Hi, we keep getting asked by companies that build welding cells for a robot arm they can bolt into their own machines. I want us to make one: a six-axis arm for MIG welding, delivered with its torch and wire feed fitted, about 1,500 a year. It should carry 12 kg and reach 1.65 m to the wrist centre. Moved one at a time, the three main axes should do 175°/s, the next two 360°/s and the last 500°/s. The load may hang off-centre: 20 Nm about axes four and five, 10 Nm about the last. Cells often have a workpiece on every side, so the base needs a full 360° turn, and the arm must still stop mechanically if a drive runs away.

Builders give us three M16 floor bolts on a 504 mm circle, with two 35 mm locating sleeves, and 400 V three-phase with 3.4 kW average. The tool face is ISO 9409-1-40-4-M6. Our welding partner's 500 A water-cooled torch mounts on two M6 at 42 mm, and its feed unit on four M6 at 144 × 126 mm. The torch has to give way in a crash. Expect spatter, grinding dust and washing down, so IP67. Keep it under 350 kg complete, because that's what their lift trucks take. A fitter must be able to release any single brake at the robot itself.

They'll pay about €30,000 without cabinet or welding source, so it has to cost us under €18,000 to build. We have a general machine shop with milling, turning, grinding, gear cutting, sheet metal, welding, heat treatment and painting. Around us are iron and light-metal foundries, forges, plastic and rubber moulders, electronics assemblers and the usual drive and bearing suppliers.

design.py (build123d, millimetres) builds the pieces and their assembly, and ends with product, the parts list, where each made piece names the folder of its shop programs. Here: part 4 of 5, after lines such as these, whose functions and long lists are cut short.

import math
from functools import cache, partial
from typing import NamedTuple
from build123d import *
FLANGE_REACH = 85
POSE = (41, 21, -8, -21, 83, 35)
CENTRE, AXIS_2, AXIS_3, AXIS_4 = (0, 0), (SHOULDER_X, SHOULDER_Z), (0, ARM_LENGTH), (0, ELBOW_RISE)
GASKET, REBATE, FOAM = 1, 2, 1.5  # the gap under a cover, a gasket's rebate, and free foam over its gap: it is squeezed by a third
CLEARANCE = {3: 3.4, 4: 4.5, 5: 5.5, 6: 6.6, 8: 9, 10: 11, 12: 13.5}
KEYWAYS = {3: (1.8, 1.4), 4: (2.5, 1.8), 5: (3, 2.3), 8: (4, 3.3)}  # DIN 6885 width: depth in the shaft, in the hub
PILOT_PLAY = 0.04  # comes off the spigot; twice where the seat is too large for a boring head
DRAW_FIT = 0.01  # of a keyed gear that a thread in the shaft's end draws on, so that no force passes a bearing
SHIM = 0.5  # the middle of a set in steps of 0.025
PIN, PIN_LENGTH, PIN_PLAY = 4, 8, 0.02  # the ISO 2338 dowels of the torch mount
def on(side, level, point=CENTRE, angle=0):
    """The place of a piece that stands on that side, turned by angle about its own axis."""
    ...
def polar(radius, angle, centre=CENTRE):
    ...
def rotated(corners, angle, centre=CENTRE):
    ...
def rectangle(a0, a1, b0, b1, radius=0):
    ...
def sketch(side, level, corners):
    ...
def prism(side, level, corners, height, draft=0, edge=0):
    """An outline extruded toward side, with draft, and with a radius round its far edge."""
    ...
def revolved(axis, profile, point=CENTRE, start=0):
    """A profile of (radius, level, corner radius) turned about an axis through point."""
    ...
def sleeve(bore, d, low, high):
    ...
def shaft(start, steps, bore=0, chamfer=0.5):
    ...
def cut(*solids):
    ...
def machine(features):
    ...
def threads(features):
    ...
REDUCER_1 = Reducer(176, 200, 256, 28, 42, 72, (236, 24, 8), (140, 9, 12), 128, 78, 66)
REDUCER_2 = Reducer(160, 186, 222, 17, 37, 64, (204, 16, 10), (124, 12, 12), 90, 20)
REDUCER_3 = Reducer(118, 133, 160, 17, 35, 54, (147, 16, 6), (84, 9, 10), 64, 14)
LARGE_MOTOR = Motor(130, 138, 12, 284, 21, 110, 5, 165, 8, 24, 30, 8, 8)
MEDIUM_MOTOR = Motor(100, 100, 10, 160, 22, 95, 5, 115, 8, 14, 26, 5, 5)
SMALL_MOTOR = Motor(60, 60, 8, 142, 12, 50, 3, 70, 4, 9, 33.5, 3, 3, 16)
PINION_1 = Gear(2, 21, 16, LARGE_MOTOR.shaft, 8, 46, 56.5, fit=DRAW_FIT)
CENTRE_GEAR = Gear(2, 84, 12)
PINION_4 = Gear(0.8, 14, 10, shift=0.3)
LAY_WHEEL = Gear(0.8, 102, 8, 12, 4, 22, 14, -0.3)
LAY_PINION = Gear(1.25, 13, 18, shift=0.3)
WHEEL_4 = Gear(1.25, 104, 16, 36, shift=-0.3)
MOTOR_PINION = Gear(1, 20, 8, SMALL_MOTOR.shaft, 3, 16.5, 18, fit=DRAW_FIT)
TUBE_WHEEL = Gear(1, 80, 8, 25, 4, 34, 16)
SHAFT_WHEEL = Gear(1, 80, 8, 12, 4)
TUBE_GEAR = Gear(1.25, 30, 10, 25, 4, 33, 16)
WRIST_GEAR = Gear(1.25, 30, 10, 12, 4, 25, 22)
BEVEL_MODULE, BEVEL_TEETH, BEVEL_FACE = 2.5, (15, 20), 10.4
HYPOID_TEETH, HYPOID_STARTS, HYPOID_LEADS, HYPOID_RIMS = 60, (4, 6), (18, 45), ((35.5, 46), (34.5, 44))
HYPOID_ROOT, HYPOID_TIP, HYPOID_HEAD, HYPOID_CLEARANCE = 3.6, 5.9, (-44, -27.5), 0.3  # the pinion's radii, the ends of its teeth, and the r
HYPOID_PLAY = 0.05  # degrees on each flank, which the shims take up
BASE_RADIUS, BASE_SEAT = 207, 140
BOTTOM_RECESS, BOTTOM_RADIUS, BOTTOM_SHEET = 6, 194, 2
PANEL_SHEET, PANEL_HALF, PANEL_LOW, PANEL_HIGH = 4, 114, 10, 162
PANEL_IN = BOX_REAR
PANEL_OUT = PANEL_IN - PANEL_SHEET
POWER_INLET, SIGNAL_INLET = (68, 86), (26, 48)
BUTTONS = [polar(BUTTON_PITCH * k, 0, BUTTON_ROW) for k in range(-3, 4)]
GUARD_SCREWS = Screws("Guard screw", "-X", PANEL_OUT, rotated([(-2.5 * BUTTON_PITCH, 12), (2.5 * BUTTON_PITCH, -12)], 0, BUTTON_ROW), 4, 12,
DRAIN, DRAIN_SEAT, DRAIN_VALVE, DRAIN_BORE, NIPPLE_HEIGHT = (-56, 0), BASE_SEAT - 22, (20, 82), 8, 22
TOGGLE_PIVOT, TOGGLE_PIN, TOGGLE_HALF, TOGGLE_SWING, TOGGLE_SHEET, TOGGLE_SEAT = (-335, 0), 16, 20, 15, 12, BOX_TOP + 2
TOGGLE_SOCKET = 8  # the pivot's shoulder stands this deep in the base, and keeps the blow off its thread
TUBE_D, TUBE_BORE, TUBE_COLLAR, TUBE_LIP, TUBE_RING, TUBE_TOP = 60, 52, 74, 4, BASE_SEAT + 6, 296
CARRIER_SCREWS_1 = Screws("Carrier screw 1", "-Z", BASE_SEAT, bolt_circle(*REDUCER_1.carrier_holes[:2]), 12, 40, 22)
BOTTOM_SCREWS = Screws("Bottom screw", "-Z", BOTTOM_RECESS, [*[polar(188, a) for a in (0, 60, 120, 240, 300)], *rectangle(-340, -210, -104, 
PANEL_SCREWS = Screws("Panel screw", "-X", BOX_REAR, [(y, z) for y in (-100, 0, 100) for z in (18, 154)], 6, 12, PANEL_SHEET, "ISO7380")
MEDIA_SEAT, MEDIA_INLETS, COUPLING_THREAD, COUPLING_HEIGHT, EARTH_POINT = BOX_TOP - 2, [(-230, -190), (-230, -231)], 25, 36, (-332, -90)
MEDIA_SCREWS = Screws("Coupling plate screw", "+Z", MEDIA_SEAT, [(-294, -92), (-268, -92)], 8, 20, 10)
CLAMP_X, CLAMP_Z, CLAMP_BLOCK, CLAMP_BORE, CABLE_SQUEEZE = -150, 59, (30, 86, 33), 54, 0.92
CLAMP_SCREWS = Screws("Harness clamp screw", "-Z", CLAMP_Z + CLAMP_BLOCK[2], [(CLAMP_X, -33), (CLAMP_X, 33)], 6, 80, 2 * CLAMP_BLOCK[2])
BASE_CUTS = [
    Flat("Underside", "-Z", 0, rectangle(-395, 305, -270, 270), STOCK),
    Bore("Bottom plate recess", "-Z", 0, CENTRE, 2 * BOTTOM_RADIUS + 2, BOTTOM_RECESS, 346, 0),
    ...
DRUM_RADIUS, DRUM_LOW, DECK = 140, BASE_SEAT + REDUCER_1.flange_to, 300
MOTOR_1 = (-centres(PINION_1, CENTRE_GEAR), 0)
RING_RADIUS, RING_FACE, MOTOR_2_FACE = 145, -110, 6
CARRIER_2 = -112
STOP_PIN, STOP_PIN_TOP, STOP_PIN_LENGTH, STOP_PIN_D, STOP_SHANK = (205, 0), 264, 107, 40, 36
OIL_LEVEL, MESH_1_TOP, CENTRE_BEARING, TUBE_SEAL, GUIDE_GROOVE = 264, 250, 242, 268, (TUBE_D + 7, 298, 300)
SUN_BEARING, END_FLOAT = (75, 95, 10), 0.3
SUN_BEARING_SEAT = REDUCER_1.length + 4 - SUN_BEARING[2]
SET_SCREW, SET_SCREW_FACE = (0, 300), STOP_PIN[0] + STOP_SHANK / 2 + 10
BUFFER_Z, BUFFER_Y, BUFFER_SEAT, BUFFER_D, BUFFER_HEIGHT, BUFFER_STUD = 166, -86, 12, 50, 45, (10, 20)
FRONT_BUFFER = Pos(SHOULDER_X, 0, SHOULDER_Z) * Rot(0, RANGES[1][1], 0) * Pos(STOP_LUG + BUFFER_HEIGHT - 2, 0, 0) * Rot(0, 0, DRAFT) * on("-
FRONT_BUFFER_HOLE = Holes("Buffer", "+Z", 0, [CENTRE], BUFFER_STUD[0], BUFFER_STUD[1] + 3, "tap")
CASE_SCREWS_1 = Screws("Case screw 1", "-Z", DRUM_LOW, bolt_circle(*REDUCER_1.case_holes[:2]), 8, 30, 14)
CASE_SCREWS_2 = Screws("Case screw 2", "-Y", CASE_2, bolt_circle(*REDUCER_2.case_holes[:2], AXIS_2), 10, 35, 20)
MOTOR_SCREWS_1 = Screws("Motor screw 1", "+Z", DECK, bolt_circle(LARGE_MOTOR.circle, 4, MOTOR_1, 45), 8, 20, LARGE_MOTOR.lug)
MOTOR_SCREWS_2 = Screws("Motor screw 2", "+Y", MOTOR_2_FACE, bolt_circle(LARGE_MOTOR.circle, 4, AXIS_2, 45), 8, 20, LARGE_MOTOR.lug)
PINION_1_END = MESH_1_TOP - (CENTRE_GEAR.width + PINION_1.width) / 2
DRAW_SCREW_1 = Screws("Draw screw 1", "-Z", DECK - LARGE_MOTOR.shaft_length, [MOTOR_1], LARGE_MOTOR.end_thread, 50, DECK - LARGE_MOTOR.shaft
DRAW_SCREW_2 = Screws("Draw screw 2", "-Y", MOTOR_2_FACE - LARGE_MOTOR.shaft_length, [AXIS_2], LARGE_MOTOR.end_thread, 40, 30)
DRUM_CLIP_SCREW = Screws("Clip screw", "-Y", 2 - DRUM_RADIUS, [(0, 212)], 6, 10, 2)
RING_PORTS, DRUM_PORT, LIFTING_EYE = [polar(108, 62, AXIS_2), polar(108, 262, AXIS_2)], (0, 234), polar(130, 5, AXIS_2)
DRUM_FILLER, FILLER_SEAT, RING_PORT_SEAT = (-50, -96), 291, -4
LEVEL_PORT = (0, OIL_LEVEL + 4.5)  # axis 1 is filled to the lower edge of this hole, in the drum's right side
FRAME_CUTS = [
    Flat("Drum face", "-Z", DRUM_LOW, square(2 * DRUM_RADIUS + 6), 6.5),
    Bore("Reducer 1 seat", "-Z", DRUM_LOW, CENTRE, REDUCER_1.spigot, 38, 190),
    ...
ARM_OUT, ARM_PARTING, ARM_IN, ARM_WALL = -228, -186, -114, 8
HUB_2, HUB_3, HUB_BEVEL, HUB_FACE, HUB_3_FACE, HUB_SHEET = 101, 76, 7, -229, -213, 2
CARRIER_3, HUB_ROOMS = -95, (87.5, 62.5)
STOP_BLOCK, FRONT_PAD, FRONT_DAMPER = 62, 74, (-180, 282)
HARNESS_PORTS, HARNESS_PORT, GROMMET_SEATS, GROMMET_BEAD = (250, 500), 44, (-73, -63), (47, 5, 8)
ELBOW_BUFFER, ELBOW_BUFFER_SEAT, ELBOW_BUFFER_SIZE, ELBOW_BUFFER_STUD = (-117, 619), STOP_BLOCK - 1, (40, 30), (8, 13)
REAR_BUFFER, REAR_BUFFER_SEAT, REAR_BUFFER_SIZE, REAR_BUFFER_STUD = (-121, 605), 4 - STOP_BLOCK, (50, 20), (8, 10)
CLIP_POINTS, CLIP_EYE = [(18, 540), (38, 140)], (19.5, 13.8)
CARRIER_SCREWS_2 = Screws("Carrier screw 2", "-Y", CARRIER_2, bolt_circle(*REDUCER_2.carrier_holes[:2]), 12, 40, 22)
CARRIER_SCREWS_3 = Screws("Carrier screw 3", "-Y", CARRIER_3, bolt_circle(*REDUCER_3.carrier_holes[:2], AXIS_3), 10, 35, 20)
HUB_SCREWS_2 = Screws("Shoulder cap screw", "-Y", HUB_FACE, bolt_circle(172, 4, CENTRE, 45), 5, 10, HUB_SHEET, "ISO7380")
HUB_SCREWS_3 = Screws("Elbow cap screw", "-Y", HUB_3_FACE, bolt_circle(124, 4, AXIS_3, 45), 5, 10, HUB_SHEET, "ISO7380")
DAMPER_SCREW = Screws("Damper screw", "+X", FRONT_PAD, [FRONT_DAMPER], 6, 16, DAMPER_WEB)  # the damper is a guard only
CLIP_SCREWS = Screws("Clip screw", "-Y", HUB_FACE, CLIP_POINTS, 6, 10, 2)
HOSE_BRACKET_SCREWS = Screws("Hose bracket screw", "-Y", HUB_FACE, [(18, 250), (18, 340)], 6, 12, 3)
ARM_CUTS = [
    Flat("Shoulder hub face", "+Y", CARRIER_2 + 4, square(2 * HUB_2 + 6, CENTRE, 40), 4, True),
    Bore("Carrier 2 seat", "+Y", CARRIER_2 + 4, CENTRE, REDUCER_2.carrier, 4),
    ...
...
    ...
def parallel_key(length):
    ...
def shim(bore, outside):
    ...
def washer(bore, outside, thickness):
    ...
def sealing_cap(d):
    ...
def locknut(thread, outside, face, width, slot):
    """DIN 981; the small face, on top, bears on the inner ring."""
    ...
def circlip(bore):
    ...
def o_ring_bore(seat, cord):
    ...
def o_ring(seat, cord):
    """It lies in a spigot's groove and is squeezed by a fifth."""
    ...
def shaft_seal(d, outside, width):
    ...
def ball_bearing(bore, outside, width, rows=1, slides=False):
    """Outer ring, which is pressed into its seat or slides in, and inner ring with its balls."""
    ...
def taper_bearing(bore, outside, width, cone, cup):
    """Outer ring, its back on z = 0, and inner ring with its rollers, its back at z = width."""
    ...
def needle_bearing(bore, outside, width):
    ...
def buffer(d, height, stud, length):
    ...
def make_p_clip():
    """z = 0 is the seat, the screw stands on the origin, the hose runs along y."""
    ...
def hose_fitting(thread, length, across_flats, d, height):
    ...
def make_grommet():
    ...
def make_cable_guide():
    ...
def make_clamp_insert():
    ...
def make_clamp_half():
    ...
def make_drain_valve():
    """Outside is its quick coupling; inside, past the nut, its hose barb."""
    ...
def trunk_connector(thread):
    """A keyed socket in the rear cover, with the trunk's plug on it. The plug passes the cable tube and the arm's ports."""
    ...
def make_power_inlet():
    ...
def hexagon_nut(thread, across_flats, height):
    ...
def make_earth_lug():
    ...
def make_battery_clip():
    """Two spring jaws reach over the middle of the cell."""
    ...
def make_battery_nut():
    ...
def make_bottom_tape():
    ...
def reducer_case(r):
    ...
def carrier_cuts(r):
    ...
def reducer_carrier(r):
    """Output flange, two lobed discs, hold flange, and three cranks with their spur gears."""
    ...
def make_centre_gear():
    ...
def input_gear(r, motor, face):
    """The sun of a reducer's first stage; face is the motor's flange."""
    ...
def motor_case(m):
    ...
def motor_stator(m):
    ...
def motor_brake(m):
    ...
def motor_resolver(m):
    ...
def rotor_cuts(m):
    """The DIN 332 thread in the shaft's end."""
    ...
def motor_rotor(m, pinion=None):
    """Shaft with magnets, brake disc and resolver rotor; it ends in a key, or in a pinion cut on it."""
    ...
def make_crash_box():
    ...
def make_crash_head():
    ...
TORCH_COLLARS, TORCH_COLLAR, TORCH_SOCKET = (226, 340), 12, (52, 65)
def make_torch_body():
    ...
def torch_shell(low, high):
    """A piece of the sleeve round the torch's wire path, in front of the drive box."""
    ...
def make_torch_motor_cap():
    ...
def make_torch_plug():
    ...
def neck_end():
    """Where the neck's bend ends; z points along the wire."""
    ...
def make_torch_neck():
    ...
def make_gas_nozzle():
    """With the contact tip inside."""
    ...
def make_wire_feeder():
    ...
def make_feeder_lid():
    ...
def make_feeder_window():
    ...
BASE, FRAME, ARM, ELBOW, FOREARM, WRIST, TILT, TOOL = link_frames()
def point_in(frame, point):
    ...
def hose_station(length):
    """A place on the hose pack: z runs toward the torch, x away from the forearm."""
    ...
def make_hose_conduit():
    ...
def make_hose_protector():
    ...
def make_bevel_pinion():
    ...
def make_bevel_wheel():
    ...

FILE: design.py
def hypoid_thread(k):
    """One tooth of a hypoid pinion, cut across its axis."""
    return [polar(r, share * 360 / HYPOID_STARTS[k]) for r, share in ((HYPOID_ROOT, -0.36), (HYPOID_TIP, -0.1), (HYPOID_TIP, 0.1), (HYPOID_ROOT, 0.36))]


def hypoid_gap(k, r, height):
    """The angles between which the pinion's tooth sweeps through its wheel, at the radius r and at a height over the pinion's axis."""
    corners, angles = [Vector(*p) for p in hypoid_thread(k)], []
    for point in (a + (b - a) * (n / 60) for a, b in (corners[:2], corners[2:]) for n in range(61)):
        for lean in (-math.acos(height / point.length), math.acos(height / point.length)) if point.length > height else ():
            z = PINION_5[1] + point.length * math.sin(lean)
            x = -math.sqrt(r * r - z * z)
            turned_by = lean - math.atan2(point.Y, point.X) + 2 * math.pi * (x - HYPOID_HEAD[0]) / HYPOID_LEADS[k]
            angles.append(math.degrees(math.atan2(-z, x) - turned_by * HYPOID_STARTS[k] / HYPOID_TEETH))
    return min(angles), max(angles)


def hypoid_teeth(k, hand):
    """What the pinion leaves standing of the wheel's face; hand is the side of the wrist."""
    (inner, outer), pitch, sections = HYPOID_RIMS[k], 360 / HYPOID_TEETH, []
    for height in (HYPOID_ROOT + HYPOID_CLEARANCE, 4.9, 5.6, HYPOID_TIP + HYPOID_CLEARANCE):
        gaps = [(r, *hypoid_gap(k, r, min(height, HYPOID_TIP - 0.1))) for r in (inner, (inner + outer) / 2, outer - 0.2)]
        flanks = [polar(r, end + HYPOID_PLAY) for r, _, end in gaps], [polar(r, start + pitch - HYPOID_PLAY) for r, start, _ in gaps]
        edges = [*[Edge.make_three_point_arc(*flank) for flank in flanks], *[Edge.make_line(flanks[0][n], flanks[1][n]) for n in (0, -1)]]
        sections.append(Wire(edges).moved(Pos(0, 0, hand * (PINION_5[0] + height))))
    tooth = Solid.make_loft(sections, ruled=True)
    add([tooth.rotate(Axis.Z, n * pitch) for n in range(HYPOID_TEETH)])


HYPOID_FACE = PINION_5[0] + HYPOID_TIP + HYPOID_CLEARANCE


def make_hypoid_wheel_5():
    rim, pilot, top = HYPOID_RIMS[0][1], TILT_HUB / 2, COVER_CUP + 11
    with BuildPart() as wheel:
        add(revolved("Z", [(17.5, TILT_HIGH), (pilot, TILT_HIGH), (pilot, HYPOID_FACE + 0.5), (pilot + 0.5, HYPOID_FACE), (rim, HYPOID_FACE), (rim, WHEEL_5_BACK), (22.7, WHEEL_5_BACK),
                           (22.7, top), (20.5, top), (STACK_SEAT / 2, top - 0.5), (STACK_SEAT / 2, COVER_CUP), (17.5, COVER_CUP)]))
        hypoid_teeth(0, 1)
        pierce("+Z", WHEEL_5_BACK, WHEEL_5_SCREWS.points, CLEARANCE[4], WHEEL_5_SCREWS.grip)
    return wheel.part


def make_hypoid_wheel_6():
    rim, guide = HYPOID_RIMS[1][1], WHEEL_6_BACK - THRUST_CAGE + 0.3
    with BuildPart() as wheel:
        add(revolved("Z", [(0, WHEEL_6_SEAT.low), (16, WHEEL_6_SEAT.low), (16, guide), (22.45, guide), (22.45, WHEEL_6_BACK), (rim, WHEEL_6_BACK), (rim, -HYPOID_FACE), (33, -HYPOID_FACE), (32.5, WHEEL_6_FRONT, 1), (0, WHEEL_6_FRONT)]))
        hypoid_teeth(1, -1)
        cut(WHEEL_6_SEAT.hole(WHEEL_6_SEAT.low, WHEEL_6_FRONT))
    return wheel.part


HYPOID_PINION_CUTS = [WRIST_GEAR_SCREWS._replace(side="-Z", points=[CENTRE]).tapped()]


def hypoid_pinion(k, hand, phase):
    """phase: the angle of its first tooth from its key."""
    (start, end), starts = HYPOID_HEAD, HYPOID_STARTS[k]
    with BuildPart() as pinion:
        add(revolved("Z", shaft(WRIST_GEAR_SCREWS.level, [(WRIST_GEAR.hole + DRAW_FIT, PINION_THREAD), (15, GEAR_FLOOR + 13 + SHIM), (20, GEAR_FLOOR + 18), (16, NEEDLE_FLOOR - 1), (12, start)])))
        add(prism("+X", 0, rectangle(-2, 2, SIDE_GEAR_X + 3, SIDE_GEAR_X + 19, 2), 7.5))
        machine(HYPOID_PINION_CUTS)
        star = [corner for n in range(starts) for corner in rotated(hypoid_thread(k), phase + 360 * n / starts)]
        add(Solid.extrude_linear_with_rotation(sketch("+Z", start, star), (0, 0, start), (0, 0, end - start), -hand * 360 * (end - start) / HYPOID_LEADS[k]))
    return pinion.part


def make_button_cap():
    """A rubber cap whose stem stands over a switch of the brake release board."""
    return turned([(0, -8.7), (2, -8.7), (2, 1), (3.8, 1), (3.8, -PANEL_SHEET - 1.5), (5.1, -PANEL_SHEET - 1.5), (5.5, -PANEL_SHEET), (5, -PANEL_SHEET), (5, 0), (7, 0), (7, 2.2, 1), (0, 2.2)])


# ---------------------------------------------------------------- assembly
def meshed(driver, angle, at, gear, gear_at):
    """The angle at which gear's teeth fall into those of driver, which stands at angle."""
    toward = math.degrees(math.atan2(gear_at[1] - at[1], gear_at[0] - at[0]))
    return toward + 180 + 180 / gear.teeth - (angle - toward) * driver.teeth / gear.teeth


def keyed(place, keys):
    return [place * Pos(d / 2 - KEYWAYS[width][0], 0, level) for d, level, width, _ in keys]


if __name__ == "__main__":
    OVER = Rot(180, 0, 0)
    reducer_1, reducer_2, reducer_3 = on("+Z", BASE_SEAT), on("+Y", CARRIER_2), on("+Y", CARRIER_3)
    case_2 = FRAME * on("+Y", CARRIER_2, AXIS_2)
    large_motors = [FRAME * on("+Z", DECK, MOTOR_1, 90) * OVER, FRAME * on("-Y", MOTOR_2_FACE, AXIS_2, 180)]
    rotor_1 = FRAME * on("+Z", DECK, MOTOR_1, meshed(CENTRE_GEAR, 0, CENTRE, PINION_1, MOTOR_1)) * OVER
    motor_3 = ELBOW * on("-Y", MOTOR_3_FACE, CENTRE, 90)
    small_motors = [ELBOW * on("+X", PLATE_REAR, m, turn) for m, turn in zip(WRIST_MOTORS, WRIST_MOTOR_TURNS)]
    lay_angle = meshed(WHEEL_4, POSE[3], AXIS_4, LAY_PINION, LAYSHAFT)
    layshaft = ELBOW * on("+X", 0, LAYSHAFT, lay_angle)
    rotor_4 = ELBOW * on("+X", PLATE_REAR, MOTOR_4, meshed(LAY_WHEEL, lay_angle, LAYSHAFT, PINION_4, MOTOR_4))
    rotor_5 = ELBOW * on("+X", PLATE_REAR, MOTOR_5, meshed(TUBE_WHEEL, POSE[3], AXIS_4, MOTOR_PINION, MOTOR_5))
    rotor_6 = ELBOW * on("+X", PLATE_REAR, MOTOR_6, meshed(SHAFT_WHEEL, POSE[3], AXIS_4, MOTOR_PINION, MOTOR_6))
    along, across, tilted, flange, quill = FOREARM * on("+X", 0), WRIST * on("+Y", 0), TILT * on("+Y", 0), TOOL * on("+X", 0), TILT * on("+X", 0)
    pinion_angles = [meshed(TUBE_GEAR, 0, CENTRE, WRIST_GEAR, p) for p in (PINION_5, PINION_6)]
    pinions = [WRIST * on("+X", 0, p, angle) for p, angle in zip((PINION_5, PINION_6), pinion_angles)]
    bevel_ratio = -BEVEL_TEETH[1] / BEVEL_TEETH[0]
    bevel = tilted * Rot(0, 0, bevel_ratio * POSE[5])
    hypoid_ratios = [hand * HYPOID_TEETH / starts for hand, starts in zip((1, -1), HYPOID_STARTS)]
    hypoid_angles = hypoid_ratios[0] * POSE[4], 180 + hypoid_ratios[1] * (POSE[4] + bevel_ratio * POSE[5])

    def up(level):
        return Pos(0, 0, level)

    key, oil_plug, damper, grommet, p_clip = parallel_key(12), make_oil_plug(), make_damper(), make_grommet(), make_p_clip()
    motor_pinion, wrist_gear, pinion_shim, pinion_nut = make_motor_pinion(), make_wrist_gear(), shim(15, 21), locknut(15, 25, 21, 5, 4)
    pinion_washer, gear_washer = washer(*PINION_WASHER), washer(*GEAR_WASHER)
    large = [make(LARGE_MOTOR) for make in (motor_case, motor_stator, motor_brake, motor_resolver, motor_rotor)]
    small = [make(SMALL_MOTOR) for make in (motor_case, motor_stator, motor_brake, motor_resolver, motor_rotor)]
    bearing_32013, bearing_30203, bearing_32005 = taper_bearing(JOURNAL, 100, BEARING_WIDTH, 23, 17.5), taper_bearing(17, 40, STACK_WIDTH, 12, 11), taper_bearing(25, 47, MIDDLE_WIDTH, 15, 11.5)
    bearing_32904, bearing_30202 = taper_bearing(20, 37, 12, 12, 9), taper_bearing(15, 35, 11.75, 11, 10)
    bearing_6900, bearing_6200, bearing_6005, bearing_3002 = ball_bearing(10, 22, 6, slides=True), ball_bearing(10, 30, 9, slides=True), ball_bearing(25, 47, 12), ball_bearing(15, 32, 13, 2)
    bearing_6815, bearing_6816 = ball_bearing(*SUN_BEARING), ball_bearing(80, 100, 10, slides=True)
    forearm_bearings = [along * up(FRONT_BEARING), along * up(REAR_BEARING) * OVER]
    gear_bearings = [layshaft * up(SHAFTS_REAR), along * up(SHAFTS_REAR)]
    stack_bearings = [across * up(SPINDLE_CUP) * OVER, across * up(COVER_CUP)]
    clamp, clamp_half = BASE * Pos(CLAMP_X, 0, CLAMP_Z), make_clamp_half()
    torch_pins = [flange * on("+Z", ADAPTER_FACE, ADAPTER_PIN), flange * on("+Z", SPACER_FACE, SPACER_PIN), *[TOOL * on("+X", STEM_FACE, p) for p in STEM_PINS], *[TOOL * on("+Y", HOLDER_FACE, p) for p in TORCH_PINS]]
    torch_pin, wrist_dowel, fitting_nut = turned(shaft(0, [(PIN, PIN_LENGTH)])), turned(shaft(0, [(WRIST_DOWEL, WRIST_DOWEL_LENGTH)])), hexagon_nut(10, 16, 5)
    shaft_needle, pinion_needle = needle_bearing(12, 16, 10), needle_bearing(16, 22, 12)
    standoff, button_cap, dowel = turned(sleeve(3, 4.2, 0, STANDOFF)), make_button_cap(), turned(shaft(0, [(CASE_DOWEL, 30)]))
    arm_buffer, connector_nut, torch_collar = buffer(BUFFER_D, BUFFER_HEIGHT, *BUFFER_STUD), hexagon_nut(SIGNAL_HOLE, 30, 3.5), torch_shell(0, TORCH_COLLAR)
    battery_stud, battery_nut, cover_washer = turned(sleeve(0, 4, 0, 10)), make_battery_nut(), turned(sleeve(5.3, COVER_WASHER, 0, GASKET))
    large_ring, medium_ring, small_ring = [up(m.pilot_height / 2) * o_ring(m.pilot, m.cord) for m in (LARGE_MOTOR, MEDIUM_MOTOR, SMALL_MOTOR)]
    protector, protectors = make_hose_protector(), [ELBOW * hose_station(at).location * Rot(0, 0, eye) for at, eye in PROTECTORS]

    assembly = Compound(children=[
        BASE * make_base(),  # Base-1
        BASE * make_bottom_plate(),  # Bottom plate-1
        *BOTTOM_SCREWS.placed(BASE),  # Bottom screw
        BASE * make_bottom_tape(),  # Bottom gasket-1
        BASE * on("+X", BATTERY[0] - BATTERY_LENGTH / 2, BATTERY_AXIS) * turned(shaft(0, [(BATTERY_D, BATTERY_LENGTH)], chamfer=1)),  # Battery-1
        BASE * make_battery_clip(),  # Battery clip-1
        *[BASE * on("+Z", BOTTOM_SCREWS.seat, p) * battery_stud for p in BATTERY_STUDS],  # Clip stud
        *[BASE * on("+Z", BOTTOM_RECESS + CLIP_SHEET, p) * battery_nut for p in BATTERY_STUDS],  # Clip nut
        BASE * make_panel_gasket(),  # Panel gasket-1
        BASE * make_connector_plate(),  # Connector plate-1
        *PANEL_SCREWS.placed(BASE),  # Panel screw
        *[BASE * on("+X", PANEL_OUT, p) * standoff for p in BOARD_SCREWS.points],  # Standoff
        *[BASE * on("-X", PANEL_OUT, p) * button_cap for p in BUTTONS],  # Button cap
        BASE * make_button_guard(),  # Button guard-1
        *GUARD_SCREWS.placed(BASE),  # Guard screw
        BASE * on("-Z", DRAIN_SEAT, DRAIN) * hose_fitting(10, 8, 14, 7, NIPPLE_HEIGHT),  # Drain nipple-1
        BASE * on("-X", PANEL_OUT, DRAIN_VALVE) * make_drain_valve(),  # Drain valve-1
        BASE * on("+X", PANEL_IN, DRAIN_VALVE) * fitting_nut,  # Nipple nut-1
        *[place * clamp_half for place in (clamp, clamp * OVER)],  # Harness clamp half
        clamp * make_clamp_insert(),  # Harness clamp insert-1
        *CLAMP_SCREWS.placed(BASE),  # Harness clamp screw
        BASE * on("-X", BOARD_SCREWS.seat, BRAKE_BOARD_AT) * make_brake_release_board(),  # Brake release board-1
        BASE * on("+X", BOARD_SEAT, MEASUREMENT_BOARD_AT) * make_measurement_board(),  # Measurement board-1
        *BOARD_SCREWS.placed(BASE),  # Board screw
        BASE * on("-X", PANEL_OUT, POWER_INLET) * make_power_inlet(),  # Power connector-1
        *INLET_SCREWS.placed(BASE),  # Inlet screw
        BASE * on("-X", PANEL_OUT, SIGNAL_INLET) * turned(shaft(-10, [(SIGNAL_HOLE, 0), (32, 4), (26, 24)])),  # Signal connector-1
        BASE * on("+X", PANEL_IN, SIGNAL_INLET) * connector_nut,  # Connector nut-1
        BASE * on("+X", PANEL_OUT, EARTH_STUD) * turned(sleeve(0, 5, 0, 12)),  # Earth stud-1
        BASE * on("+X", PANEL_IN, EARTH_STUD) * make_earth_lug(),  # Earth terminal-1
        BASE * on("+X", PANEL_IN + 0.8, EARTH_STUD) * turned(sleeve(5.3, 10, 0, 0.6)),  # Earth washer-1
        BASE * on("+X", PANEL_IN + 1.4, EARTH_STUD) * hexagon_nut(5, 8, 4.7),  # Earth nut-1
        BASE * make_coupling_plate(),  # Coupling plate-1
        *MEDIA_SCREWS.placed(BASE),  # Coupling plate screw
        BASE * on("+Z", MEDIA_SCREWS.seat, MEDIA_INLETS[0]) * hose_fitting(COUPLING_THREAD, 30, 30, 26, COUPLING_HEIGHT),  # Wire coupling-1
        BASE * on("+Z", MEDIA_SCREWS.seat, MEDIA_INLETS[1]) * hose_fitting(COUPLING_THREAD, 40, 30, 28, COUPLING_HEIGHT),  # Welding coupling-1
        *[BASE * on("-Z", MEDIA_SEAT, p) * connector_nut for p in MEDIA_INLETS],  # Connector nut
        BASE * make_stop_toggle(),  # Stop toggle-1
        BASE * on("+Z", TOGGLE_SEAT - TOGGLE_SOCKET, TOGGLE_PIVOT) * make_toggle_screw(),  # Toggle screw-1
        BASE * make_cable_tube(),  # Cable tube-1
        BASE * up(TUBE_RING) * o_ring(REDUCER_1.bore, 2),  # Cable tube O-ring-1
        BASE * reducer_1 * reducer_carrier(REDUCER_1),  # Reducer 1 carrier-1
        BASE * reducer_1 * up(SUN_BEARING_SEAT) * bearing_6815[0],  # Sun bearing outer-1
        FRAME * reducer_1 * up(SUN_BEARING_SEAT) * bearing_6815[1],  # Sun bearing inner-1
        *CARRIER_SCREWS_1.placed(BASE),  # Carrier screw 1
        FRAME * reducer_1 * reducer_case(REDUCER_1),  # Reducer 1 case-1
        FRAME * reducer_1 * make_centre_gear(),  # Reducer 1 centre gear-1
        FRAME * reducer_1 * up(REDUCER_1.flange_to + 6) * o_ring(REDUCER_1.spigot, 2),  # Reducer 1 O-ring-1
        *CASE_SCREWS_1.placed(FRAME),  # Case screw 1
        FRAME * make_frame(),  # Frame-1
        FRAME * up(CENTRE_BEARING - END_FLOAT) * bearing_6816[0],  # Centre bearing outer-1
        FRAME * up(CENTRE_BEARING - END_FLOAT) * bearing_6816[1],  # Centre bearing inner-1
        FRAME * on("-Z", TUBE_SEAL) * shaft_seal(TUBE_D, 80, 8),  # Cable tube seal-1
        FRAME * make_cable_guide(),  # Cable guide-1
        FRAME * on("+Z", STOP_PIN_TOP, STOP_PIN) * make_stop_pin(),  # Stop pin-1
        FRAME * on("-Z", STOP_PIN_TOP - STOP_PIN_LENGTH, STOP_PIN) * buffer(35, 15, 8, 13),  # Stop pin buffer-1
        FRAME * on("+X", SET_SCREW_FACE - PILOT_PLAY / 2, SET_SCREW) * make_set_screw(),  # Set screw-1
        *[place * large[0] for place in large_motors],  # Large motor case
        *[place * large[1] for place in large_motors],  # Large motor stator
        *[place * large[2] for place in large_motors],  # Large motor brake
        *[place * large[3] for place in large_motors],  # Large motor resolver
        *[place * large[4] for place in (rotor_1, large_motors[1])],  # Large motor rotor
        *[place * large_ring for place in large_motors],  # Large motor O-ring
        rotor_1 * up(DECK - PINION_1_END) * OVER * make_motor_1_pinion(),  # Motor 1 pinion-1

        *DRAW_SCREW_1.placed(FRAME),  # Draw screw 1
        *MOTOR_SCREWS_1.placed(FRAME),  # Motor screw 1
        *MOTOR_SCREWS_2.placed(FRAME),  # Motor screw 2
        *[FRAME * on("+Y", y, p) * oil_plug for y, p in zip((RING_PORT_SEAT, RING_PORT_SEAT, DRUM_RADIUS - 2), (*RING_PORTS, DRUM_PORT))],  # Oil plug
        FRAME * on("+Z", FILLER_SEAT, DRUM_FILLER) * oil_plug,  # Oil plug-4
        case_2 * reducer_case(REDUCER_2),  # Reducer 2 case-1
        case_2 * Rot(0, 0, 180) * input_gear(REDUCER_2, LARGE_MOTOR, MOTOR_2_FACE - CARRIER_2),  # Reducer 2 input gear-1
        *DRAW_SCREW_2.placed(FRAME),  # Draw screw 2
        case_2 * up(REDUCER_2.flange_to + 6) * o_ring(REDUCER_2.spigot, 2),  # Reducer 2 O-ring-1
        *CASE_SCREWS_2.placed(FRAME),  # Case screw 2
        ARM * reducer_2 * reducer_carrier(REDUCER_2),  # Reducer 2 carrier-1
        *CARRIER_SCREWS_2.placed(ARM),  # Carrier screw 2
        ARM * make_lower_arm(),  # Lower arm-1
        ARM * make_shoulder_cap(),  # Shoulder cap-1
        *HUB_SCREWS_2.placed(ARM),  # Shoulder cap screw
        ARM * make_elbow_cap(),  # Elbow cap-1
        *HUB_SCREWS_3.placed(ARM),  # Elbow cap screw
        ARM * on("+X", FRONT_PAD, FRONT_DAMPER) * damper,  # Damper-1
        *DAMPER_SCREW.placed(ARM),  # Damper screw
        *[place * arm_buffer for place in (FRAME * FRONT_BUFFER, ARM * on("-X", -BUFFER_SEAT, (BUFFER_Y, BUFFER_Z)))],  # Arm buffer
        ARM * on("+X", ELBOW_BUFFER_SEAT, ELBOW_BUFFER) * buffer(*ELBOW_BUFFER_SIZE, *ELBOW_BUFFER_STUD),  # Elbow buffer-1
        ARM * on("-X", REAR_BUFFER_SEAT, REAR_BUFFER) * buffer(*REAR_BUFFER_SIZE, *REAR_BUFFER_STUD),  # Rear elbow buffer-1
        *[ARM * on("-X", x, (ARM_PARTING, z)) * grommet for x, z in zip(GROMMET_SEATS, HARNESS_PORTS)],  # Grommet
        *[ARM * on("-Y", HUB_FACE, p, 180) * p_clip for p in CLIP_POINTS],  # Hose clip
        *CLIP_SCREWS.placed(ARM),  # Clip screw
        FRAME * on("-Y", DRUM_CLIP_SCREW.level, *DRUM_CLIP_SCREW.points, -90) * p_clip,  # Hose clip-3
        DRUM_CLIP_SCREW.placed(FRAME)[0],  # Clip screw-3
        ARM * make_hose_bracket(),  # Hose bracket-1
        *HOSE_BRACKET_SCREWS.placed(ARM),  # Hose bracket screw
        ARM * on("+Y", CARRIER_3, AXIS_3) * reducer_carrier(REDUCER_3),  # Reducer 3 carrier-1
        *CARRIER_SCREWS_3.placed(ARM),  # Carrier screw 3
        ELBOW * reducer_3 * reducer_case(REDUCER_3),  # Reducer 3 case-1
        ELBOW * reducer_3 * Rot(0, 0, -90) * input_gear(REDUCER_3, MEDIUM_MOTOR, MOTOR_3_FACE - CARRIER_3),  # Reducer 3 input gear-1
        *DRAW_SCREW_3.placed(ELBOW),  # Draw screw 3
        ELBOW * reducer_3 * up(REDUCER_3.flange_to + 6) * o_ring(REDUCER_3.spigot, 2),  # Reducer 3 O-ring-1
        *CASE_SCREWS_3.placed(ELBOW),  # Case screw 3
        ELBOW * make_elbow_housing(),  # Elbow housing-1
        *[ELBOW * on("+X", x, p) * oil_plug for x, p in zip((ELBOW_PORT_SEAT, ELBOW_PORT_SEAT, CASE_FRONT - 2, CASE_FRONT - 2), (*ELBOW_PORTS, *CASE_PORTS))],  # Oil plug
        motor_3 * motor_case(MEDIUM_MOTOR),  # Motor 3 case-1
        motor_3 * motor_stator(MEDIUM_MOTOR),  # Motor 3 stator-1
        motor_3 * motor_brake(MEDIUM_MOTOR),  # Motor 3 brake-1
        motor_3 * motor_resolver(MEDIUM_MOTOR),  # Motor 3 resolver-1
        motor_3 * motor_rotor(MEDIUM_MOTOR),  # Motor 3 rotor-1
        motor_3 * medium_ring,  # Motor 3 O-ring-1
        *MOTOR_SCREWS_3.placed(ELBOW),  # Motor screw 3
        ELBOW * make_motor_cover_gasket(),  # Motor cover gasket-1
        ELBOW * make_motor_cover(),  # Motor cover-1
        *MOTOR_COVER_SCREWS.placed(ELBOW),  # Motor cover screw
        ELBOW * make_rear_gasket(),  # Rear gasket-1
        ELBOW * make_rear_cover(),  # Rear cover-1
        *REAR_COVER_SCREWS.placed(ELBOW),  # Rear cover screw
        *[ELBOW * on(s.side, s.level, p) * cover_washer for s in (MOTOR_COVER_SCREWS, REAR_COVER_SCREWS) for p in s.points],  # Cover washer
        ELBOW * on("-X", REAR_COVER_BACK, TRUNK_SOCKETS[0][0]) * trunk_connector(TRUNK_SOCKETS[0][1]),  # Harness connector-1
        ELBOW * on("-X", REAR_COVER_BACK, TRUNK_SOCKETS[1][0]) * trunk_connector(TRUNK_SOCKETS[1][1]),  # Resolver connector-1
        ELBOW * on("+X", REAR_COVER_BACK + COVER_WALL, TRUNK_SOCKETS[0][0]) * hexagon_nut(TRUNK_SOCKETS[0][1], 36, 4),  # Harness connector nut-1
        ELBOW * on("+X", REAR_COVER_BACK + COVER_WALL, TRUNK_SOCKETS[1][0]) * connector_nut,  # Connector nut-4
        ELBOW * make_motor_plate(),  # Motor plate-1
        *[ELBOW * on("+X", PLATE_REAR - 8, p) * dowel for p in CASE_DOWELS],  # Case dowel
        *PLATE_SCREWS.placed(ELBOW),  # Motor plate screw
        *[place * small[0] for place in small_motors],  # Small motor case
        *[place * small[1] for place in small_motors],  # Small motor stator
        *[place * small[2] for place in small_motors],  # Small motor brake
        *[place * small[3] for place in small_motors],  # Small motor resolver
        rotor_4 * motor_rotor(SMALL_MOTOR, PINION_4),  # Motor 4 rotor-1
        *[place * small[4] for place in (rotor_5, rotor_6)],  # Small motor rotor
        *[place * small_ring for place in small_motors],  # Small motor O-ring
        *WRIST_MOTOR_SCREWS.placed(ELBOW),  # Wrist motor screw
        rotor_5 * up(SMALL_MOTOR.shoulder + MOTOR_PINION.length) * OVER * motor_pinion,  # Motor pinion-1
        rotor_6 * up(SMALL_MOTOR.shoulder) * motor_pinion,  # Motor pinion-2
        *[place * up(SMALL_MOTOR.shoulder + MOTOR_PINION.length) * pinion_washer for place in (rotor_5, rotor_6)],  # Motor pinion washer
        *MOTOR_PINION_SCREWS.placed(ELBOW),  # Motor pinion screw
        ELBOW * make_gear_case(),  # Gear case-1
        *GEAR_CASE_SCREWS.placed(ELBOW),  # Gear case screw
        layshaft * make_layshaft(),  # Layshaft-1
        layshaft * up(LAY_WHEEL_X) * OVER * make_lay_wheel(),  # Lay wheel-1
        *[place * bearing_6900[0] for place in gear_bearings],  # Gear bearing outer
        *[place * bearing_6900[1] for place in gear_bearings],  # Gear bearing inner
        layshaft * up(ECCENTRIC_REAR) * bearing_6200[0],  # Layshaft bearing outer-1
        layshaft * up(ECCENTRIC_REAR) * bearing_6200[1],  # Layshaft bearing inner-1
        ELBOW * on("+X", 0, ECCENTRIC_AT, LEVER_ANGLE) * make_eccentric(),  # Eccentric-1
        *LEVER_SCREW.placed(ELBOW),  # Lever screw
        *[place * bearing_32013[0] for place in forearm_bearings],  # Forearm bearing outer
        *[place * bearing_32013[1] for place in forearm_bearings],  # Forearm bearing inner
        along * up(NOSE - 1) * OVER * shaft_seal(SEAL_TRACK, 110, 10),  # Forearm seal-1
        FOREARM * make_forearm(),  # Forearm-1
        along * up(REAR_BEARING - BEARING_WIDTH - 12) * locknut(JOURNAL, 85, 79, 12, 7),  # Locknut-1
        along * up(WHEEL_4_X) * make_axis_4_wheel(),  # Axis 4 wheel-1
        *WHEEL_4_SCREWS.placed(FOREARM),  # Wheel screw 4
        along * make_drive_tube(),  # Drive tube-1
        along * up(TUBE_WHEEL_X) * make_tube_wheel(),  # Tube wheel-1
        along * up(TUBE_FRONT) * OVER * make_tube_gear(),  # Tube gear-1
        along * up(TUBE_BEARING) * bearing_6005[0],  # Tube bearing outer-1
        along * up(TUBE_BEARING) * bearing_6005[1],  # Tube bearing inner-1
        along * up(TUBE_CLIP_GROOVE[1]) * circlip(47),  # Tube bearing circlip-1
        along * up(TUBE_BEARING - 8) * shaft_seal(28, 42, 7),  # Drive tube seal-1
        *[place * shaft_needle for place in (along * up(TUBE_WHEEL_X + NEEDLE_SEAT[1]) * OVER, along * up(TUBE_FRONT - NEEDLE_SEAT[1]))],  # Shaft needle bearing
        along * up(TUBE_FRONT - 3.5) * shaft_seal(12, 16, 3),  # Drive shaft seal-1
        along * up(SHAFT_WHEEL_X + SHAFT_WHEEL.width) * turned(sleeve(12.1, 24, 0, 1.5)),  # Thrust washer-1
        along * make_drive_shaft(),  # Drive shaft-1
        along * up(SHAFT_WHEEL_X) * make_shaft_wheel(),  # Shaft wheel-1
        along * up(SHAFT_FRONT - WRIST_GEAR.length) * wrist_gear,  # Wrist gear-1
        pinions[0] * up(SIDE_GEAR_X) * wrist_gear,  # Wrist gear-2
        pinions[1] * up(SIDE_GEAR_X + WRIST_GEAR.length) * OVER * wrist_gear,  # Wrist gear-3
        *[place * up(WRIST_GEAR_SCREWS.seat) * gear_washer for place in pinions],  # Wrist gear washer
        *WRIST_GEAR_SCREWS.placed(WRIST),  # Wrist gear screw
        *[place * key for place in (*keyed(layshaft, LAYSHAFT_KEYS), *keyed(along, TUBE_KEYS), keyed(along, SHAFT_KEYS)[0])],  # Key
        keyed(along, SHAFT_KEYS)[1] * parallel_key(8),  # Short key-1
        WRIST * make_wrist_housing(),  # Wrist housing-1
        *WRIST_SCREWS.placed(WRIST),  # Wrist screw
        WRIST * on("+Y", WRIST_PORT_SEAT, WRIST_PORT) * oil_plug,  # Oil plug-9
        WRIST * on("+Z", WRIST_FILLER_SEAT, WRIST_FILLER) * oil_plug,  # Oil plug-10
        FRAME * on("-Y", 2 - DRUM_RADIUS, LEVEL_PORT) * oil_plug,  # Oil plug-11
        *[WRIST * on("+X", WRIST_BACK - 4, p) * wrist_dowel for p in WRIST_DOWELS],  # Wrist dowel
        *NOSE_SCREW.placed(WRIST),  # Nose screw
        pinions[0] * hypoid_pinion(0, 1, hypoid_angles[0] - pinion_angles[0]),  # Hypoid pinion 5-1
        pinions[1] * hypoid_pinion(1, -1, hypoid_angles[1] - pinion_angles[1]),  # Hypoid pinion 6-1
        *[place * pinion_shim for place in (*[p * up(GEAR_FLOOR + 13) for p in pinions], flange * up(BEVEL_WHEEL_BACK - SHIM))],  # Shaft shim
        *[place * up(GEAR_FLOOR) * bearing_3002[0] for place in pinions],  # Pinion bearing outer
        *[place * up(GEAR_FLOOR) * bearing_3002[1] for place in pinions],  # Pinion bearing inner
        *[place * up(GEAR_FLOOR - 5) * pinion_nut for place in pinions],  # Pinion locknut
        *[place * up(NEEDLE_FLOOR - 12) * pinion_needle for place in pinions],  # Pinion needle bearing
        WRIST * make_bearing_retainer(),  # Bearing retainer-1
        *RETAINER_SCREWS.placed(WRIST),  # Retainer screw
        *[place * bearing_30203[0] for place in stack_bearings],  # Stack bearing outer
        *[place * bearing_30203[1] for place in stack_bearings],  # Stack bearing inner
        across * up(STACK_TOP) * shim(17, 24),  # Stack shim-1
        across * up(MIDDLE_CUP) * OVER * bearing_32005[0],  # Middle bearing outer-1
        across * up(MIDDLE_CUP) * OVER * bearing_32005[1],  # Middle bearing inner-1
        across * up(WHEEL_6_FRONT) * shim(25, 35),  # Middle shim-1
        across * up(WHEEL_6_BACK - THRUST_CAGE) * turned(sleeve(45, 64.6, 0, THRUST_CAGE)),  # Lower thrust bearing-1
        across * up(THRUST_FLOOR + SHIM) * turned(sleeve(45.3, 64.95, 0, THRUST_RACE)),  # Thrust race-1
        across * up(THRUST_FLOOR) * shim(45, 65),  # Thrust shim-1
        bevel * make_hypoid_wheel_6(),  # Hypoid wheel 6-1
        bevel * make_bevel_shaft(),  # Bevel shaft-1
        bevel * up(SPINDLE_NUT - 5) * locknut(17, 28, 24, 5, 4),  # Bevel shaft locknut-1
        across * up(FAR_BOSS + 0.5) * sealing_cap(FAR_CAP),  # Wrist sealing cap-1
        bevel * up(BEVEL_COLLAR) * shim(16, 22),  # Bevel shim-1
        bevel * OVER * make_bevel_pinion(),  # Bevel pinion-1
        flange * OVER * make_bevel_wheel(),  # Bevel wheel-1
        across * OVER * up(TILT_SEAL) * shaft_seal(TILT_DRUM, TILT_SEALS[0], 6),  # Tilt seal-1
        across * up(TILT_SEAL) * shaft_seal(TILT_DRUM, TILT_SEALS[1], 6),  # Near tilt seal-1
        tilted * make_tilt_housing(),  # Tilt housing-1
        tilted * make_hypoid_wheel_5(),  # Hypoid wheel 5-1
        *WHEEL_5_SCREWS.placed(TILT),  # Wheel screw 5
        WRIST * make_wrist_cover(),  # Wrist cover-1
        across * up(WRIST_SEAM - 3) * o_ring(COVER_PILOT, 1.5),  # Wrist cover O-ring-1
        *COVER_SCREWS.placed(WRIST),  # Wrist cover screw
        quill * up(FLANGE_CUPS[0]) * bearing_32904[0],  # Flange bearing outer-1
        quill * up(FLANGE_CUPS[0]) * bearing_32904[1],  # Flange bearing inner-1
        quill * up(FLANGE_CUPS[1]) * OVER * bearing_30202[0],  # Tail bearing outer-1
        quill * up(FLANGE_CUPS[1]) * OVER * bearing_30202[1],  # Tail bearing inner-1
        quill * up(FLANGE_SEAL + 4) * OVER * shaft_seal(FLANGE_COLLAR, 38, 4),  # Flange seal-1
        quill * make_cap_ring(),  # Cap ring-1
        quill * up(CAP_RING_END) * sealing_cap(24),  # Sealing cap-1
        flange * make_tool_flange(),  # Tool flange-1
        flange * up(FLANGE_CONES[0]) * shim(20, FLANGE_COLLAR),  # Flange shim-1
        flange * up(END_SCREW.seat) * washer(6.4, 20, 2),  # End washer-1
        *END_SCREW.placed(flange),  # End screw
        *[place * up(-PIN_LENGTH / 2) * torch_pin for place in torch_pins],  # Torch dowel
        flange * on("+Z", FLANGE_REACH - 5.5, FLANGE_DOWEL) * turned(shaft(0, [(6, 12)])),  # Flange dowel-1
        flange * make_tool_adapter(),  # Tool adapter-1
        *FLANGE_SCREWS.placed(flange),  # Flange screw
        flange * make_tool_spacer(),  # Tool spacer-1
        *SPACER_SCREWS.placed(flange),  # Spacer screw
        flange * make_crash_box(),  # Crash box-1
        *CRASH_SCREWS.placed(flange),  # Crash box screw
        flange * up(MAGNET_SEAT) * turned(shaft(0, [MAGNET], chamfer=0.2)),  # Crash box magnet-1
        TOOL * make_crash_head(),  # Crash box head-1
        TOOL * make_torch_holder(),  # Torch holder-1
        *STEM_SCREWS.placed(TOOL),  # Stem screw
        *TORCH_SCREWS.placed(TOOL),  # Torch screw
        TOOL * make_torch_body(),  # Torch body-1
        *[TOOL * Pos(x, 0, 0) * torch_collar for x in TORCH_COLLARS],  # Torch collar
        TOOL * torch_shell(TORCH_COLLARS[0] + TORCH_COLLAR, TORCH_COLLARS[1]),  # Torch window-1
        TOOL * Pos(TORCH_MOTOR, TORCH[0], 0) * make_torch_motor_cap(),  # Torch motor cap-1
        TOOL * on("+X", 0, TORCH_SOCKET) * make_torch_plug(),  # Torch plug-1
        TOOL * make_torch_neck(),  # Torch neck-1
        TOOL * neck_end() * up(NECK_END - 14) * turned(shaft(0, [(26, 14)], 18, 1)),  # Nozzle insulator-1
        TOOL * neck_end() * up(NECK_END) * make_gas_nozzle(),  # Gas nozzle-1
        ELBOW * make_feeder_bracket(),  # Feeder bracket-1
        *[screw for s in BRACKET_SCREWS for screw in s.placed(ELBOW)],  # Bracket screw
        ELBOW * on("+Y", BRACKET_SCREWS[0].seat, GAS_NIPPLE) * hose_fitting(10, 10, 14, 10, 30),  # Gas nipple-1
        ELBOW * on("-Y", BRACKET_SCREWS[0].level, GAS_NIPPLE) * fitting_nut,  # Nipple nut-2
        ELBOW * make_wire_feeder(),  # Wire feeder-1
        ELBOW * make_feeder_lid(),  # Feeder lid-1
        ELBOW * make_feeder_window(),  # Feeder window-1
        *FEEDER_SCREWS.placed(ELBOW),  # Feeder screw
        ELBOW * make_hose_conduit(),  # Hose conduit-1
        *[place * protector for place in protectors],  # Hose protector
    ])

    # ------------------------------------------------------------ pieces
    WHITE, BLUE_GREY = "#e9eae8 paint", "#7d949b paint"
    IRON, CAST_ALUMINIUM, GEAR_STEEL, SHEET = "ductile iron", "aluminium A356", "case-hardening steel 16MnCr5", "steel DC01"
    made = {
        "Base": (IRON, WHITE, BASE_CUTS), "Frame": (IRON, WHITE, FRAME_CUTS), "Lower arm": (IRON, WHITE, ARM_CUTS), "Elbow housing": (IRON, WHITE, ELBOW_CUTS),
        "Gear case": (CAST_ALUMINIUM, WHITE, GEAR_CASE_CUTS), "Forearm": (IRON, WHITE, FOREARM_CUTS), "Wrist housing": (CAST_ALUMINIUM, WHITE, WRIST_CUTS),
        "Wrist cover": (CAST_ALUMINIUM, WHITE, []), **{name: ("aluminium A380", WHITE, []) for name in ("Rear cover", "Motor cover")},
        **{name: (GEAR_STEEL, "ground steel", []) for name in ("Motor 1 pinion", "Lay wheel", "Layshaft", "Axis 4 wheel", "Motor pinion", "Tube wheel", "Shaft wheel", "Tube gear", "Wrist gear")},
        "Tool flange": (GEAR_STEEL, "ground steel", TOOL_FLANGE_CUTS), "Tilt housing": ("steel C45", "blackened steel", TILT_CUTS), "Bevel shaft": ("alloy steel 42CrMo4", "bright steel", []),
        "Drive tube": ("alloy steel 42CrMo4", "bright steel", []), "Drive shaft": ("hardened shaft steel", "ground steel", []),
        "Cable tube": ("structural steel S355", "zinc steel", []), "Stop pin": ("structural steel S355", "zinc steel", STOP_PIN_CUTS), "Stop toggle": ("wear steel 450 HB", WHITE, []),
        "Motor plate": ("aluminium 6061-T6", WHITE, MOTOR_PLATE_CUTS), **{name: ("aluminium 6061-T6", "aluminium", []) for name in ("Torch holder", "Eccentric", "Button guard")},
        "Cap ring": ("steel C45", "blackened steel", []),
        "Tool adapter": ("aluminium 6061-T6", BLUE_GREY, ADAPTER_CUTS), "Tool spacer": ("aluminium 6061-T6", BLUE_GREY, SPACER_CUTS),
        **{name: (SHEET, WHITE, []) for name in ("Bottom plate", "Shoulder cap", "Elbow cap", "Hose bracket", "Feeder bracket")},
        "Connector plate": (SHEET, WHITE, PANEL_CUTS), "Coupling plate": ("structural steel S355", WHITE, []), "Bearing retainer": ("structural steel S355", "bright steel", []),
        **{name: ("foam", "black rubber", []) for name in ("Panel gasket", "Rear gasket", "Motor cover gasket")}, "Damper": ("rubber NBR", "black rubber", []),
        **{name: ("FR4", "green plastic", []) for name in ("Brake release board", "Measurement board")},
    }

    pieces = {name: {"folder": name.lower().replace(" ", "_"), "material": material, "finish": finish, "threads": threads(cuts)} for name, (material, finish, cuts) in made.items()}

    def thread(male, d, pitch, start, end):
        return [{"male": male, "d": d, "pitch": pitch, "from": [0, 0, start], "to": [0, 0, end]}]

    def buy(name, sold_as, material, finish, grams, **more):
        pieces[name] = {"bought": sold_as, "material": material, "finish": finish, "grams": grams, **more}

    pieces["Forearm"]["threads"].append({"male": True, "d": JOURNAL, "pitch": 2, "from": [FOREARM_END + 5, 0, 0], "to": [LOCKNUT_THREAD_END, 0, 0]})
    pieces["Frame"]["threads"] += [{**t, **{end: point_in(FRONT_BUFFER, t[end]) for end in ("from", "to")}} for t in FRONT_BUFFER_HOLE.threads()]
    pieces["Bevel shaft"]["threads"] = thread(True, 17, 1, BEVEL_SHAFT_END, SPINDLE_THREAD_END)
    # Cap screws are class 12.9. Every screw and stud in a tapped hole goes in with thread locker, which also seals it
    screws_on = {
        "base": [BOTTOM_SCREWS, MEDIA_SCREWS, PANEL_SCREWS, BOARD_SCREWS, INLET_SCREWS, GUARD_SCREWS, CLAMP_SCREWS, CARRIER_SCREWS_1],
        "frame": [CASE_SCREWS_1, CASE_SCREWS_2, MOTOR_SCREWS_1, MOTOR_SCREWS_2],
        "lower arm": [CARRIER_SCREWS_2, CARRIER_SCREWS_3, HUB_SCREWS_2, HUB_SCREWS_3, CLIP_SCREWS, HOSE_BRACKET_SCREWS, DAMPER_SCREW],
        "elbow": [CASE_SCREWS_3, MOTOR_SCREWS_3, MOTOR_COVER_SCREWS, REAR_COVER_SCREWS, WRIST_MOTOR_SCREWS, GEAR_CASE_SCREWS, PLATE_SCREWS, LEVER_SCREW, FEEDER_SCREWS],
        "forearm": [WHEEL_4_SCREWS, WRIST_SCREWS, RETAINER_SCREWS, COVER_SCREWS, NOSE_SCREW],
        "tilt": [WHEEL_5_SCREWS], "rotor 1": [DRAW_SCREW_1], "rotor 2": [DRAW_SCREW_2], "rotor 3": [DRAW_SCREW_3],
        "flange": [END_SCREW, FLANGE_SCREWS, SPACER_SCREWS, CRASH_SCREWS, STEM_SCREWS, TORCH_SCREWS],
    }
    for s in (*sum(screws_on.values(), []), BRACKET_SCREWS[0], MOTOR_PINION_SCREWS, WRIST_GEAR_SCREWS):
        pieces[s.name] = {"bought": f"{s.standard} M{s.size}x{s.length}"}
    for s in (COVER_SCREWS, NOSE_SCREW, GEAR_CASE_SCREWS, WRIST_SCREWS, SPACER_SCREWS, CRASH_SCREWS, HUB_SCREWS_2, HUB_SCREWS_3, DAMPER_SCREW):
        pieces[s.name]["finish"] = "zinc steel"
    for name, size in {"Torch dowel": f"ISO2338 {PIN}x{PIN_LENGTH}", "Wrist dowel": f"ISO2338 {WRIST_DOWEL}x{WRIST_DOWEL_LENGTH}",
                       "Set screw": "ISO4026 M8x10", "Case dowel": "ISO2338 6x30", "Flange dowel": "ISO2338 6x12", "Standoff": "STANDOFF M3x14", "Earth stud": "STUD M5x12", "Earth nut": "ISO4032 M5",
                       "Clip stud": "STUD M4x10", "Clip nut": "ISO10511 M4", "Cover washer": "ISO7089 M5", "Crash box magnet": "MAGNET {}x{}".format(*MAGNET)}.items():
        pieces[name] = {"bought": size}

    for k, sold_as, grams in ((1, "hollow cycloidal reducer, RV-100C class, ratio 36.75, 980 N m, with a drain passage, a built-in 6815 under its centre gear and the 4000 N m main bearings of the RV-160N class", (7000, 10000, 2500)), (2, "cycloidal reducer, RV-125N class, ratio 121, 1225 N m", (4900, 8800, 200)), (3, "cycloidal reducer, RV-42N class, ratio 121, 412 N m", (2100, 4100, 100))):
        for part, finish, mass in zip(("case", "carrier", "centre gear" if k == 1 else "input gear"), (WHITE, "ground steel", "blackened steel"), grams):
            buy(f"Reducer {k} {part}", sold_as, "steel", finish, mass)
        pieces[f"Reducer {k} carrier"]["threads"] = threads(carrier_cuts((REDUCER_1, REDUCER_2, REDUCER_3)[k - 1]))
    for ring, mass in (("outer", 66), ("inner", 70)):  # it lies under the crank gears, and comes with the reducer
        pieces[f"Sun bearing {ring}"] = {**pieces["Reducer 1 case"], "material": "bearing steel 100Cr6", "finish": "ground steel", "grams": mass}
    MOTOR_PARTS = ("case", "stator", "brake", "resolver", "rotor")
    for name, sold_as, grams in (
        ("Large motor", "AC servo motor 130 mm, 400 V 2.9 kW, 11 N m, 4500 rpm at most, with 24 V 16 N m brake, resolver, thermistor and shaft seal", (3900, 6100, 1900, 200, 3400)),
        ("Motor 3", "AC servo motor 100 mm, 400 V 1.3 kW, 4.2 N m, 4500 rpm at most, with 24 V 8 N m brake, resolver, thermistor and shaft seal", (1300, 2100, 800, 120, 1000)),
        ("Small motor", "AC servo motor 60 mm, 400 V 0.5 kW, 1.4 N m, 4500 rpm at most, with 24 V 2 N m brake, resolver, thermistor and shaft seal", (430, 680, 260, 60, 320)),
    ):
        for part, finish, mass in zip(MOTOR_PARTS, (WHITE if name == "Large motor" else "black paint", "copper", "blackened steel", "brass", "bright steel"), grams):
            buy(f"{name} {part}", sold_as, "aluminium" if part == "case" else "steel", finish, mass)
    pieces["Motor 4 rotor"] = dict(pieces["Small motor rotor"])
    for name, m in (("Large motor", LARGE_MOTOR), ("Motor 3", MEDIUM_MOTOR), ("Small motor", SMALL_MOTOR)):
        pieces[f"{name} rotor"]["threads"] = threads(rotor_cuts(m))
    for name, sold_as, grams in (
        ("Forearm bearing", "taper roller bearing 32013 X, class P5", (170, 460)), ("Stack bearing", "taper roller bearing 30203, class P5", (25, 50)), ("Middle bearing", "taper roller bearing 32005 X, class P5", (38, 74)),
        ("Flange bearing", "taper roller bearing 32904, class P5", (19, 37)), ("Tail bearing", "taper roller bearing 30202, class P5", (19, 35)),
        ("Pinion bearing", "double-row angular contact ball bearing 3002", (20, 22)), ("Centre bearing", "deep groove ball bearing 6816", (70, 75)),
        ("Gear bearing", "deep groove ball bearing 6900", (4.5, 4)), ("Layshaft bearing", "deep groove ball bearing 6200", (17, 14)), ("Tube bearing", "deep groove ball bearing 6005", (38, 36)),
    ):
        for ring, mass in zip(("outer", "inner"), grams):
            buy(f"{name} {ring}", sold_as, "bearing steel 100Cr6", "ground steel", mass)
    for name, sold_as, grams in (
        ("Shaft needle bearing", "drawn cup needle bearing HK1210, 12 x 16 x 10", 5), ("Pinion needle bearing", "drawn cup needle bearing HK1612, 16 x 22 x 12", 12),
        ("Lower thrust bearing", "needle thrust bearing AXK4565, 45 x 65 x 3", 18), ("Thrust race", "hardened thrust washer AS4565, 45 x 65 x 1", 13),
    ):
        buy(name, sold_as, "bearing steel 100Cr6", "bright steel", grams)
    for name, sold_as, grams in (
        ("Cable tube seal", "rotary shaft seal 60 x 80 x 8, type A, nbr", 39), ("Forearm seal", "rotary shaft seal 80 x 110 x 10, type A, nbr", 90), ("Drive tube seal", "rotary shaft seal 28 x 42 x 7, type A, nbr", 11),
        ("Tilt seal", "rotary shaft seal 90 x 100 x 6, type A, nbr", 20), ("Near tilt seal", "rotary shaft seal 90 x 105 x 6, type A, nbr", 30), ("Wrist sealing cap", "sealing end cap 42 x 7, nbr", 10),
        ("Flange seal", "rotary shaft seal 24 x 38 x 4, nbr", 5), ("Drive shaft seal", "rotary shaft seal 12 x 16 x 3, nbr", 1), ("Sealing cap", "sealing end cap 24 x 7, nbr", 4),
        ("Cable guide", "split rubber grommet for a 64 mm hole, six cables", 28), ("Grommet", "split rubber grommet for a 44 mm hole, cables 14 and 10", 22), ("Button cap", "rubber push button cap for a 10 mm hole", 1),
        ("Harness clamp insert", "split rubber insert for a DIN 3015 clamp of group 6, six cables", 70),
    ):
        buy(name, sold_as, "rubber NBR", "black rubber", grams)
    for name, seat, cord in (("Reducer 1", REDUCER_1.spigot, 2), ("Reducer 2", REDUCER_2.spigot, 2), ("Reducer 3", REDUCER_3.spigot, 2), ("Cable tube", REDUCER_1.bore, 2), ("Wrist cover", COVER_PILOT, 1.5),
                             *[(name, m.pilot, m.cord) for name, m in (("Large motor", LARGE_MOTOR), ("Motor 3", MEDIUM_MOTOR), ("Small motor", SMALL_MOTOR))]):
        pieces[f"{name} O-ring"] = {"bought": f"ORING {o_ring_bore(seat, cord):g}x{cord}"}
    for k, starts in zip((5, 6), HYPOID_STARTS):
        for part, grams in (("pinion", 210), ("wheel", 480)):
            buy(f"Hypoid {part} {k}", f"hypoid gear set {starts}:{HYPOID_TEETH}, hardened and lapped as a pair", GEAR_STEEL, "blackened steel", grams)
        pieces[f"Hypoid pinion {k}"]["threads"] = thread(True, 15, 1, PINION_THREAD, GEAR_FLOOR + 2) + threads(HYPOID_PINION_CUTS)
    for part, grams in (("pinion", 49), ("wheel", 107)):
        buy(f"Bevel {part}", "bevel gear set {}:{}, module {}, case hardened and lapped as a pair, square bores".format(*BEVEL_TEETH, BEVEL_MODULE), GEAR_STEEL, "blackened steel", grams)
    for name, length in (("Key", 12), ("Short key", 8)):
        buy(name, f"parallel key DIN6885 A 4 x 4 x {length}, steel C45", "steel C45", "bright steel", length / 8)
    buy("Locknut", "bearing locknut KM13, M65x2, self-locking", "steel", "blackened steel", 200, threads=thread(False, JOURNAL, 2, 0, 12))
    buy("Pinion locknut", "bearing locknut KM2, M15x1, self-locking", "steel", "blackened steel", 10, threads=thread(False, 15, 1, 0, 5))
    buy("Bevel shaft locknut", "bearing locknut KM3, M17x1, self-locking", "steel", "blackened steel", 13, threads=thread(False, 17, 1, 0, 5))
    buy("Tube bearing circlip", "bore circlip DIN 472 47 x 1.75", "spring steel", "blackened steel", 7, flexible=True)
    buy("Thrust washer", "plain thrust washer 12 x 24 x 1.5, PTFE on steel", "steel", "bright steel", 4)
    for name, size, grams in (("Stack", "17 x 24", 0.9), ("Middle", "25 x 35", 1.8), ("Thrust", "45 x 65", 6.7), ("Bevel", "16 x 22", 0.7), ("Shaft", "15 x 21", 0.7), ("Flange", "20 x 24", 0.5)):
        buy(f"{name} shim", f"shim washer {size} x {SHIM}, chosen from a set", "steel", "bright steel", grams)
    buy("Earth washer", "serrated lock washer DIN 6798 A 5.3", "spring steel", "zinc steel", 0.3)
    buy("End washer", "hardened washer 6.4 x 20 x 2", "steel", "blackened steel", 4.4)
    for name, size, grams in (("Motor pinion", PINION_WASHER, 0.8), ("Wrist gear", GEAR_WASHER, 2.2)):
        buy(f"{name} washer", "hardened washer {} x {} x {}".format(*size), "steel", "blackened steel", grams)
    buy("Oil plug", "screw plug DIN908 M10x1, steel, hexagon socket 5, with captive sealing ring", "mild steel S235", "zinc steel", 7, threads=thread(True, 10, 1, 0, -8))
    buy("Toggle screw", "shoulder screw 16 x 20, M12, ISO 7379, 12.9", "steel", "blackened steel", 81, threads=thread(True, 12, 1.75, 0, -18))
    buy("Arm buffer", "polyurethane buffer 50 x 45, 90 Shore A, stud M10", "TPU", "black rubber", 145, threads=thread(True, 10, 1.5, 0, -BUFFER_STUD[1]))
    buy("Elbow buffer", "polyurethane buffer 40 x 30, 90 Shore A, stud M8", "TPU", "black rubber", 65, threads=thread(True, 8, 1.25, 0, -ELBOW_BUFFER_STUD[1]))
    buy("Rear elbow buffer", "polyurethane buffer 50 x 20, 90 Shore A, stud M8", "TPU", "black rubber", 80, threads=thread(True, 8, 1.25, 0, -REAR_BUFFER_STUD[1]))
    buy("Harness clamp half", "half of a DIN 3015 block clamp, group 6, for 54 mm", "aluminium", "aluminium", 125)
    buy("Drain nipple", "screw-in hose nipple M10x1, with captive sealing ring", "brass", "brass", 15, threads=thread(True, 10, 1, 0, -8))
    buy("Drain valve", "self-closing oil drain coupling, bulkhead M10x1, with hose barb and sealing ring", "brass", "brass", 30, threads=thread(True, 10, 1, 0, -12))
    buy("Stop pin buffer", "rubber buffer 35 x 15, stud M8", "rubber", "black rubber", 38, threads=thread(True, 8, 1.25, 0, -13))
    buy("Hose clip", "cushioned loop clamp for 22 mm hose, one M6 screw", "steel", "zinc steel", 17)
    buy("Wire coupling", "insulated bulkhead quick coupling for a wire conduit, M25x1.5", "PA6-GF30", "black plastic", 70, threads=thread(True, COUPLING_THREAD, 1.5, 0, -20))
    buy("Welding coupling", "insulated bulkhead coupling for a water-cooled 500 A welding hose, M25x1.5", "PA6-GF30", "black plastic", 120, threads=thread(True, COUPLING_THREAD, 1.5, 0, -20))
    buy("Gas nipple", "bulkhead hose fitting M10x1, 10 mm", "brass", "brass", 22, threads=thread(True, 10, 1, 0, -10))
    pieces["Nipple nut"] = {"bought": "ISO4035 M10x1"}
    buy("Bottom gasket", "self-adhesive closed-cell foam tape 5 x 3", "foam", "black rubber", 4)
    buy("Power connector", "heavy-duty connector size 16B, 500 V 25 A, bulkhead housing with hood", "aluminium", "black paint", 480)
    buy("Signal connector", "circular connector M23, 12 pins, 60 V 7 A, panel thread M25x1.5", "brass", "chrome", 70, threads=thread(True, SIGNAL_HOLE, 1.5, 0, -10))
    buy("Connector nut", "hex lock nut M25x1.5, 30 across flats, 3.5 high", "brass", "chrome", 9, threads=thread(False, SIGNAL_HOLE, 1.5, 0, 3.5))
    buy("Harness connector", "keyed circular connector, 31 pins, 600 V 13 A, socket with panel thread M32x1.5 and plug", "aluminium", "black paint", 80, threads=thread(True, 32, 1.5, 0, -SOCKET_DEPTH))
    buy("Resolver connector", "keyed circular connector, 26 pins, 60 V 5 A, socket with panel thread M25x1.5 and plug", "aluminium", "black paint", 50, threads=thread(True, SIGNAL_HOLE, 1.5, 0, -SOCKET_DEPTH))
    buy("Harness connector nut", "hex lock nut M32x1.5, 36 across flats, 4 high", "brass", "chrome", 11, threads=thread(False, 32, 1.5, 0, 4))
    buy("Earth terminal", "ring cable lug M5, 4 mm2, for the protective earth", "copper", "tin", 1.5)
    buy("Battery", "primary backup battery pack 3.6 V 17 Ah, fused, sleeved, with two-core lead and plug", "PVC", "blue plastic", 100)
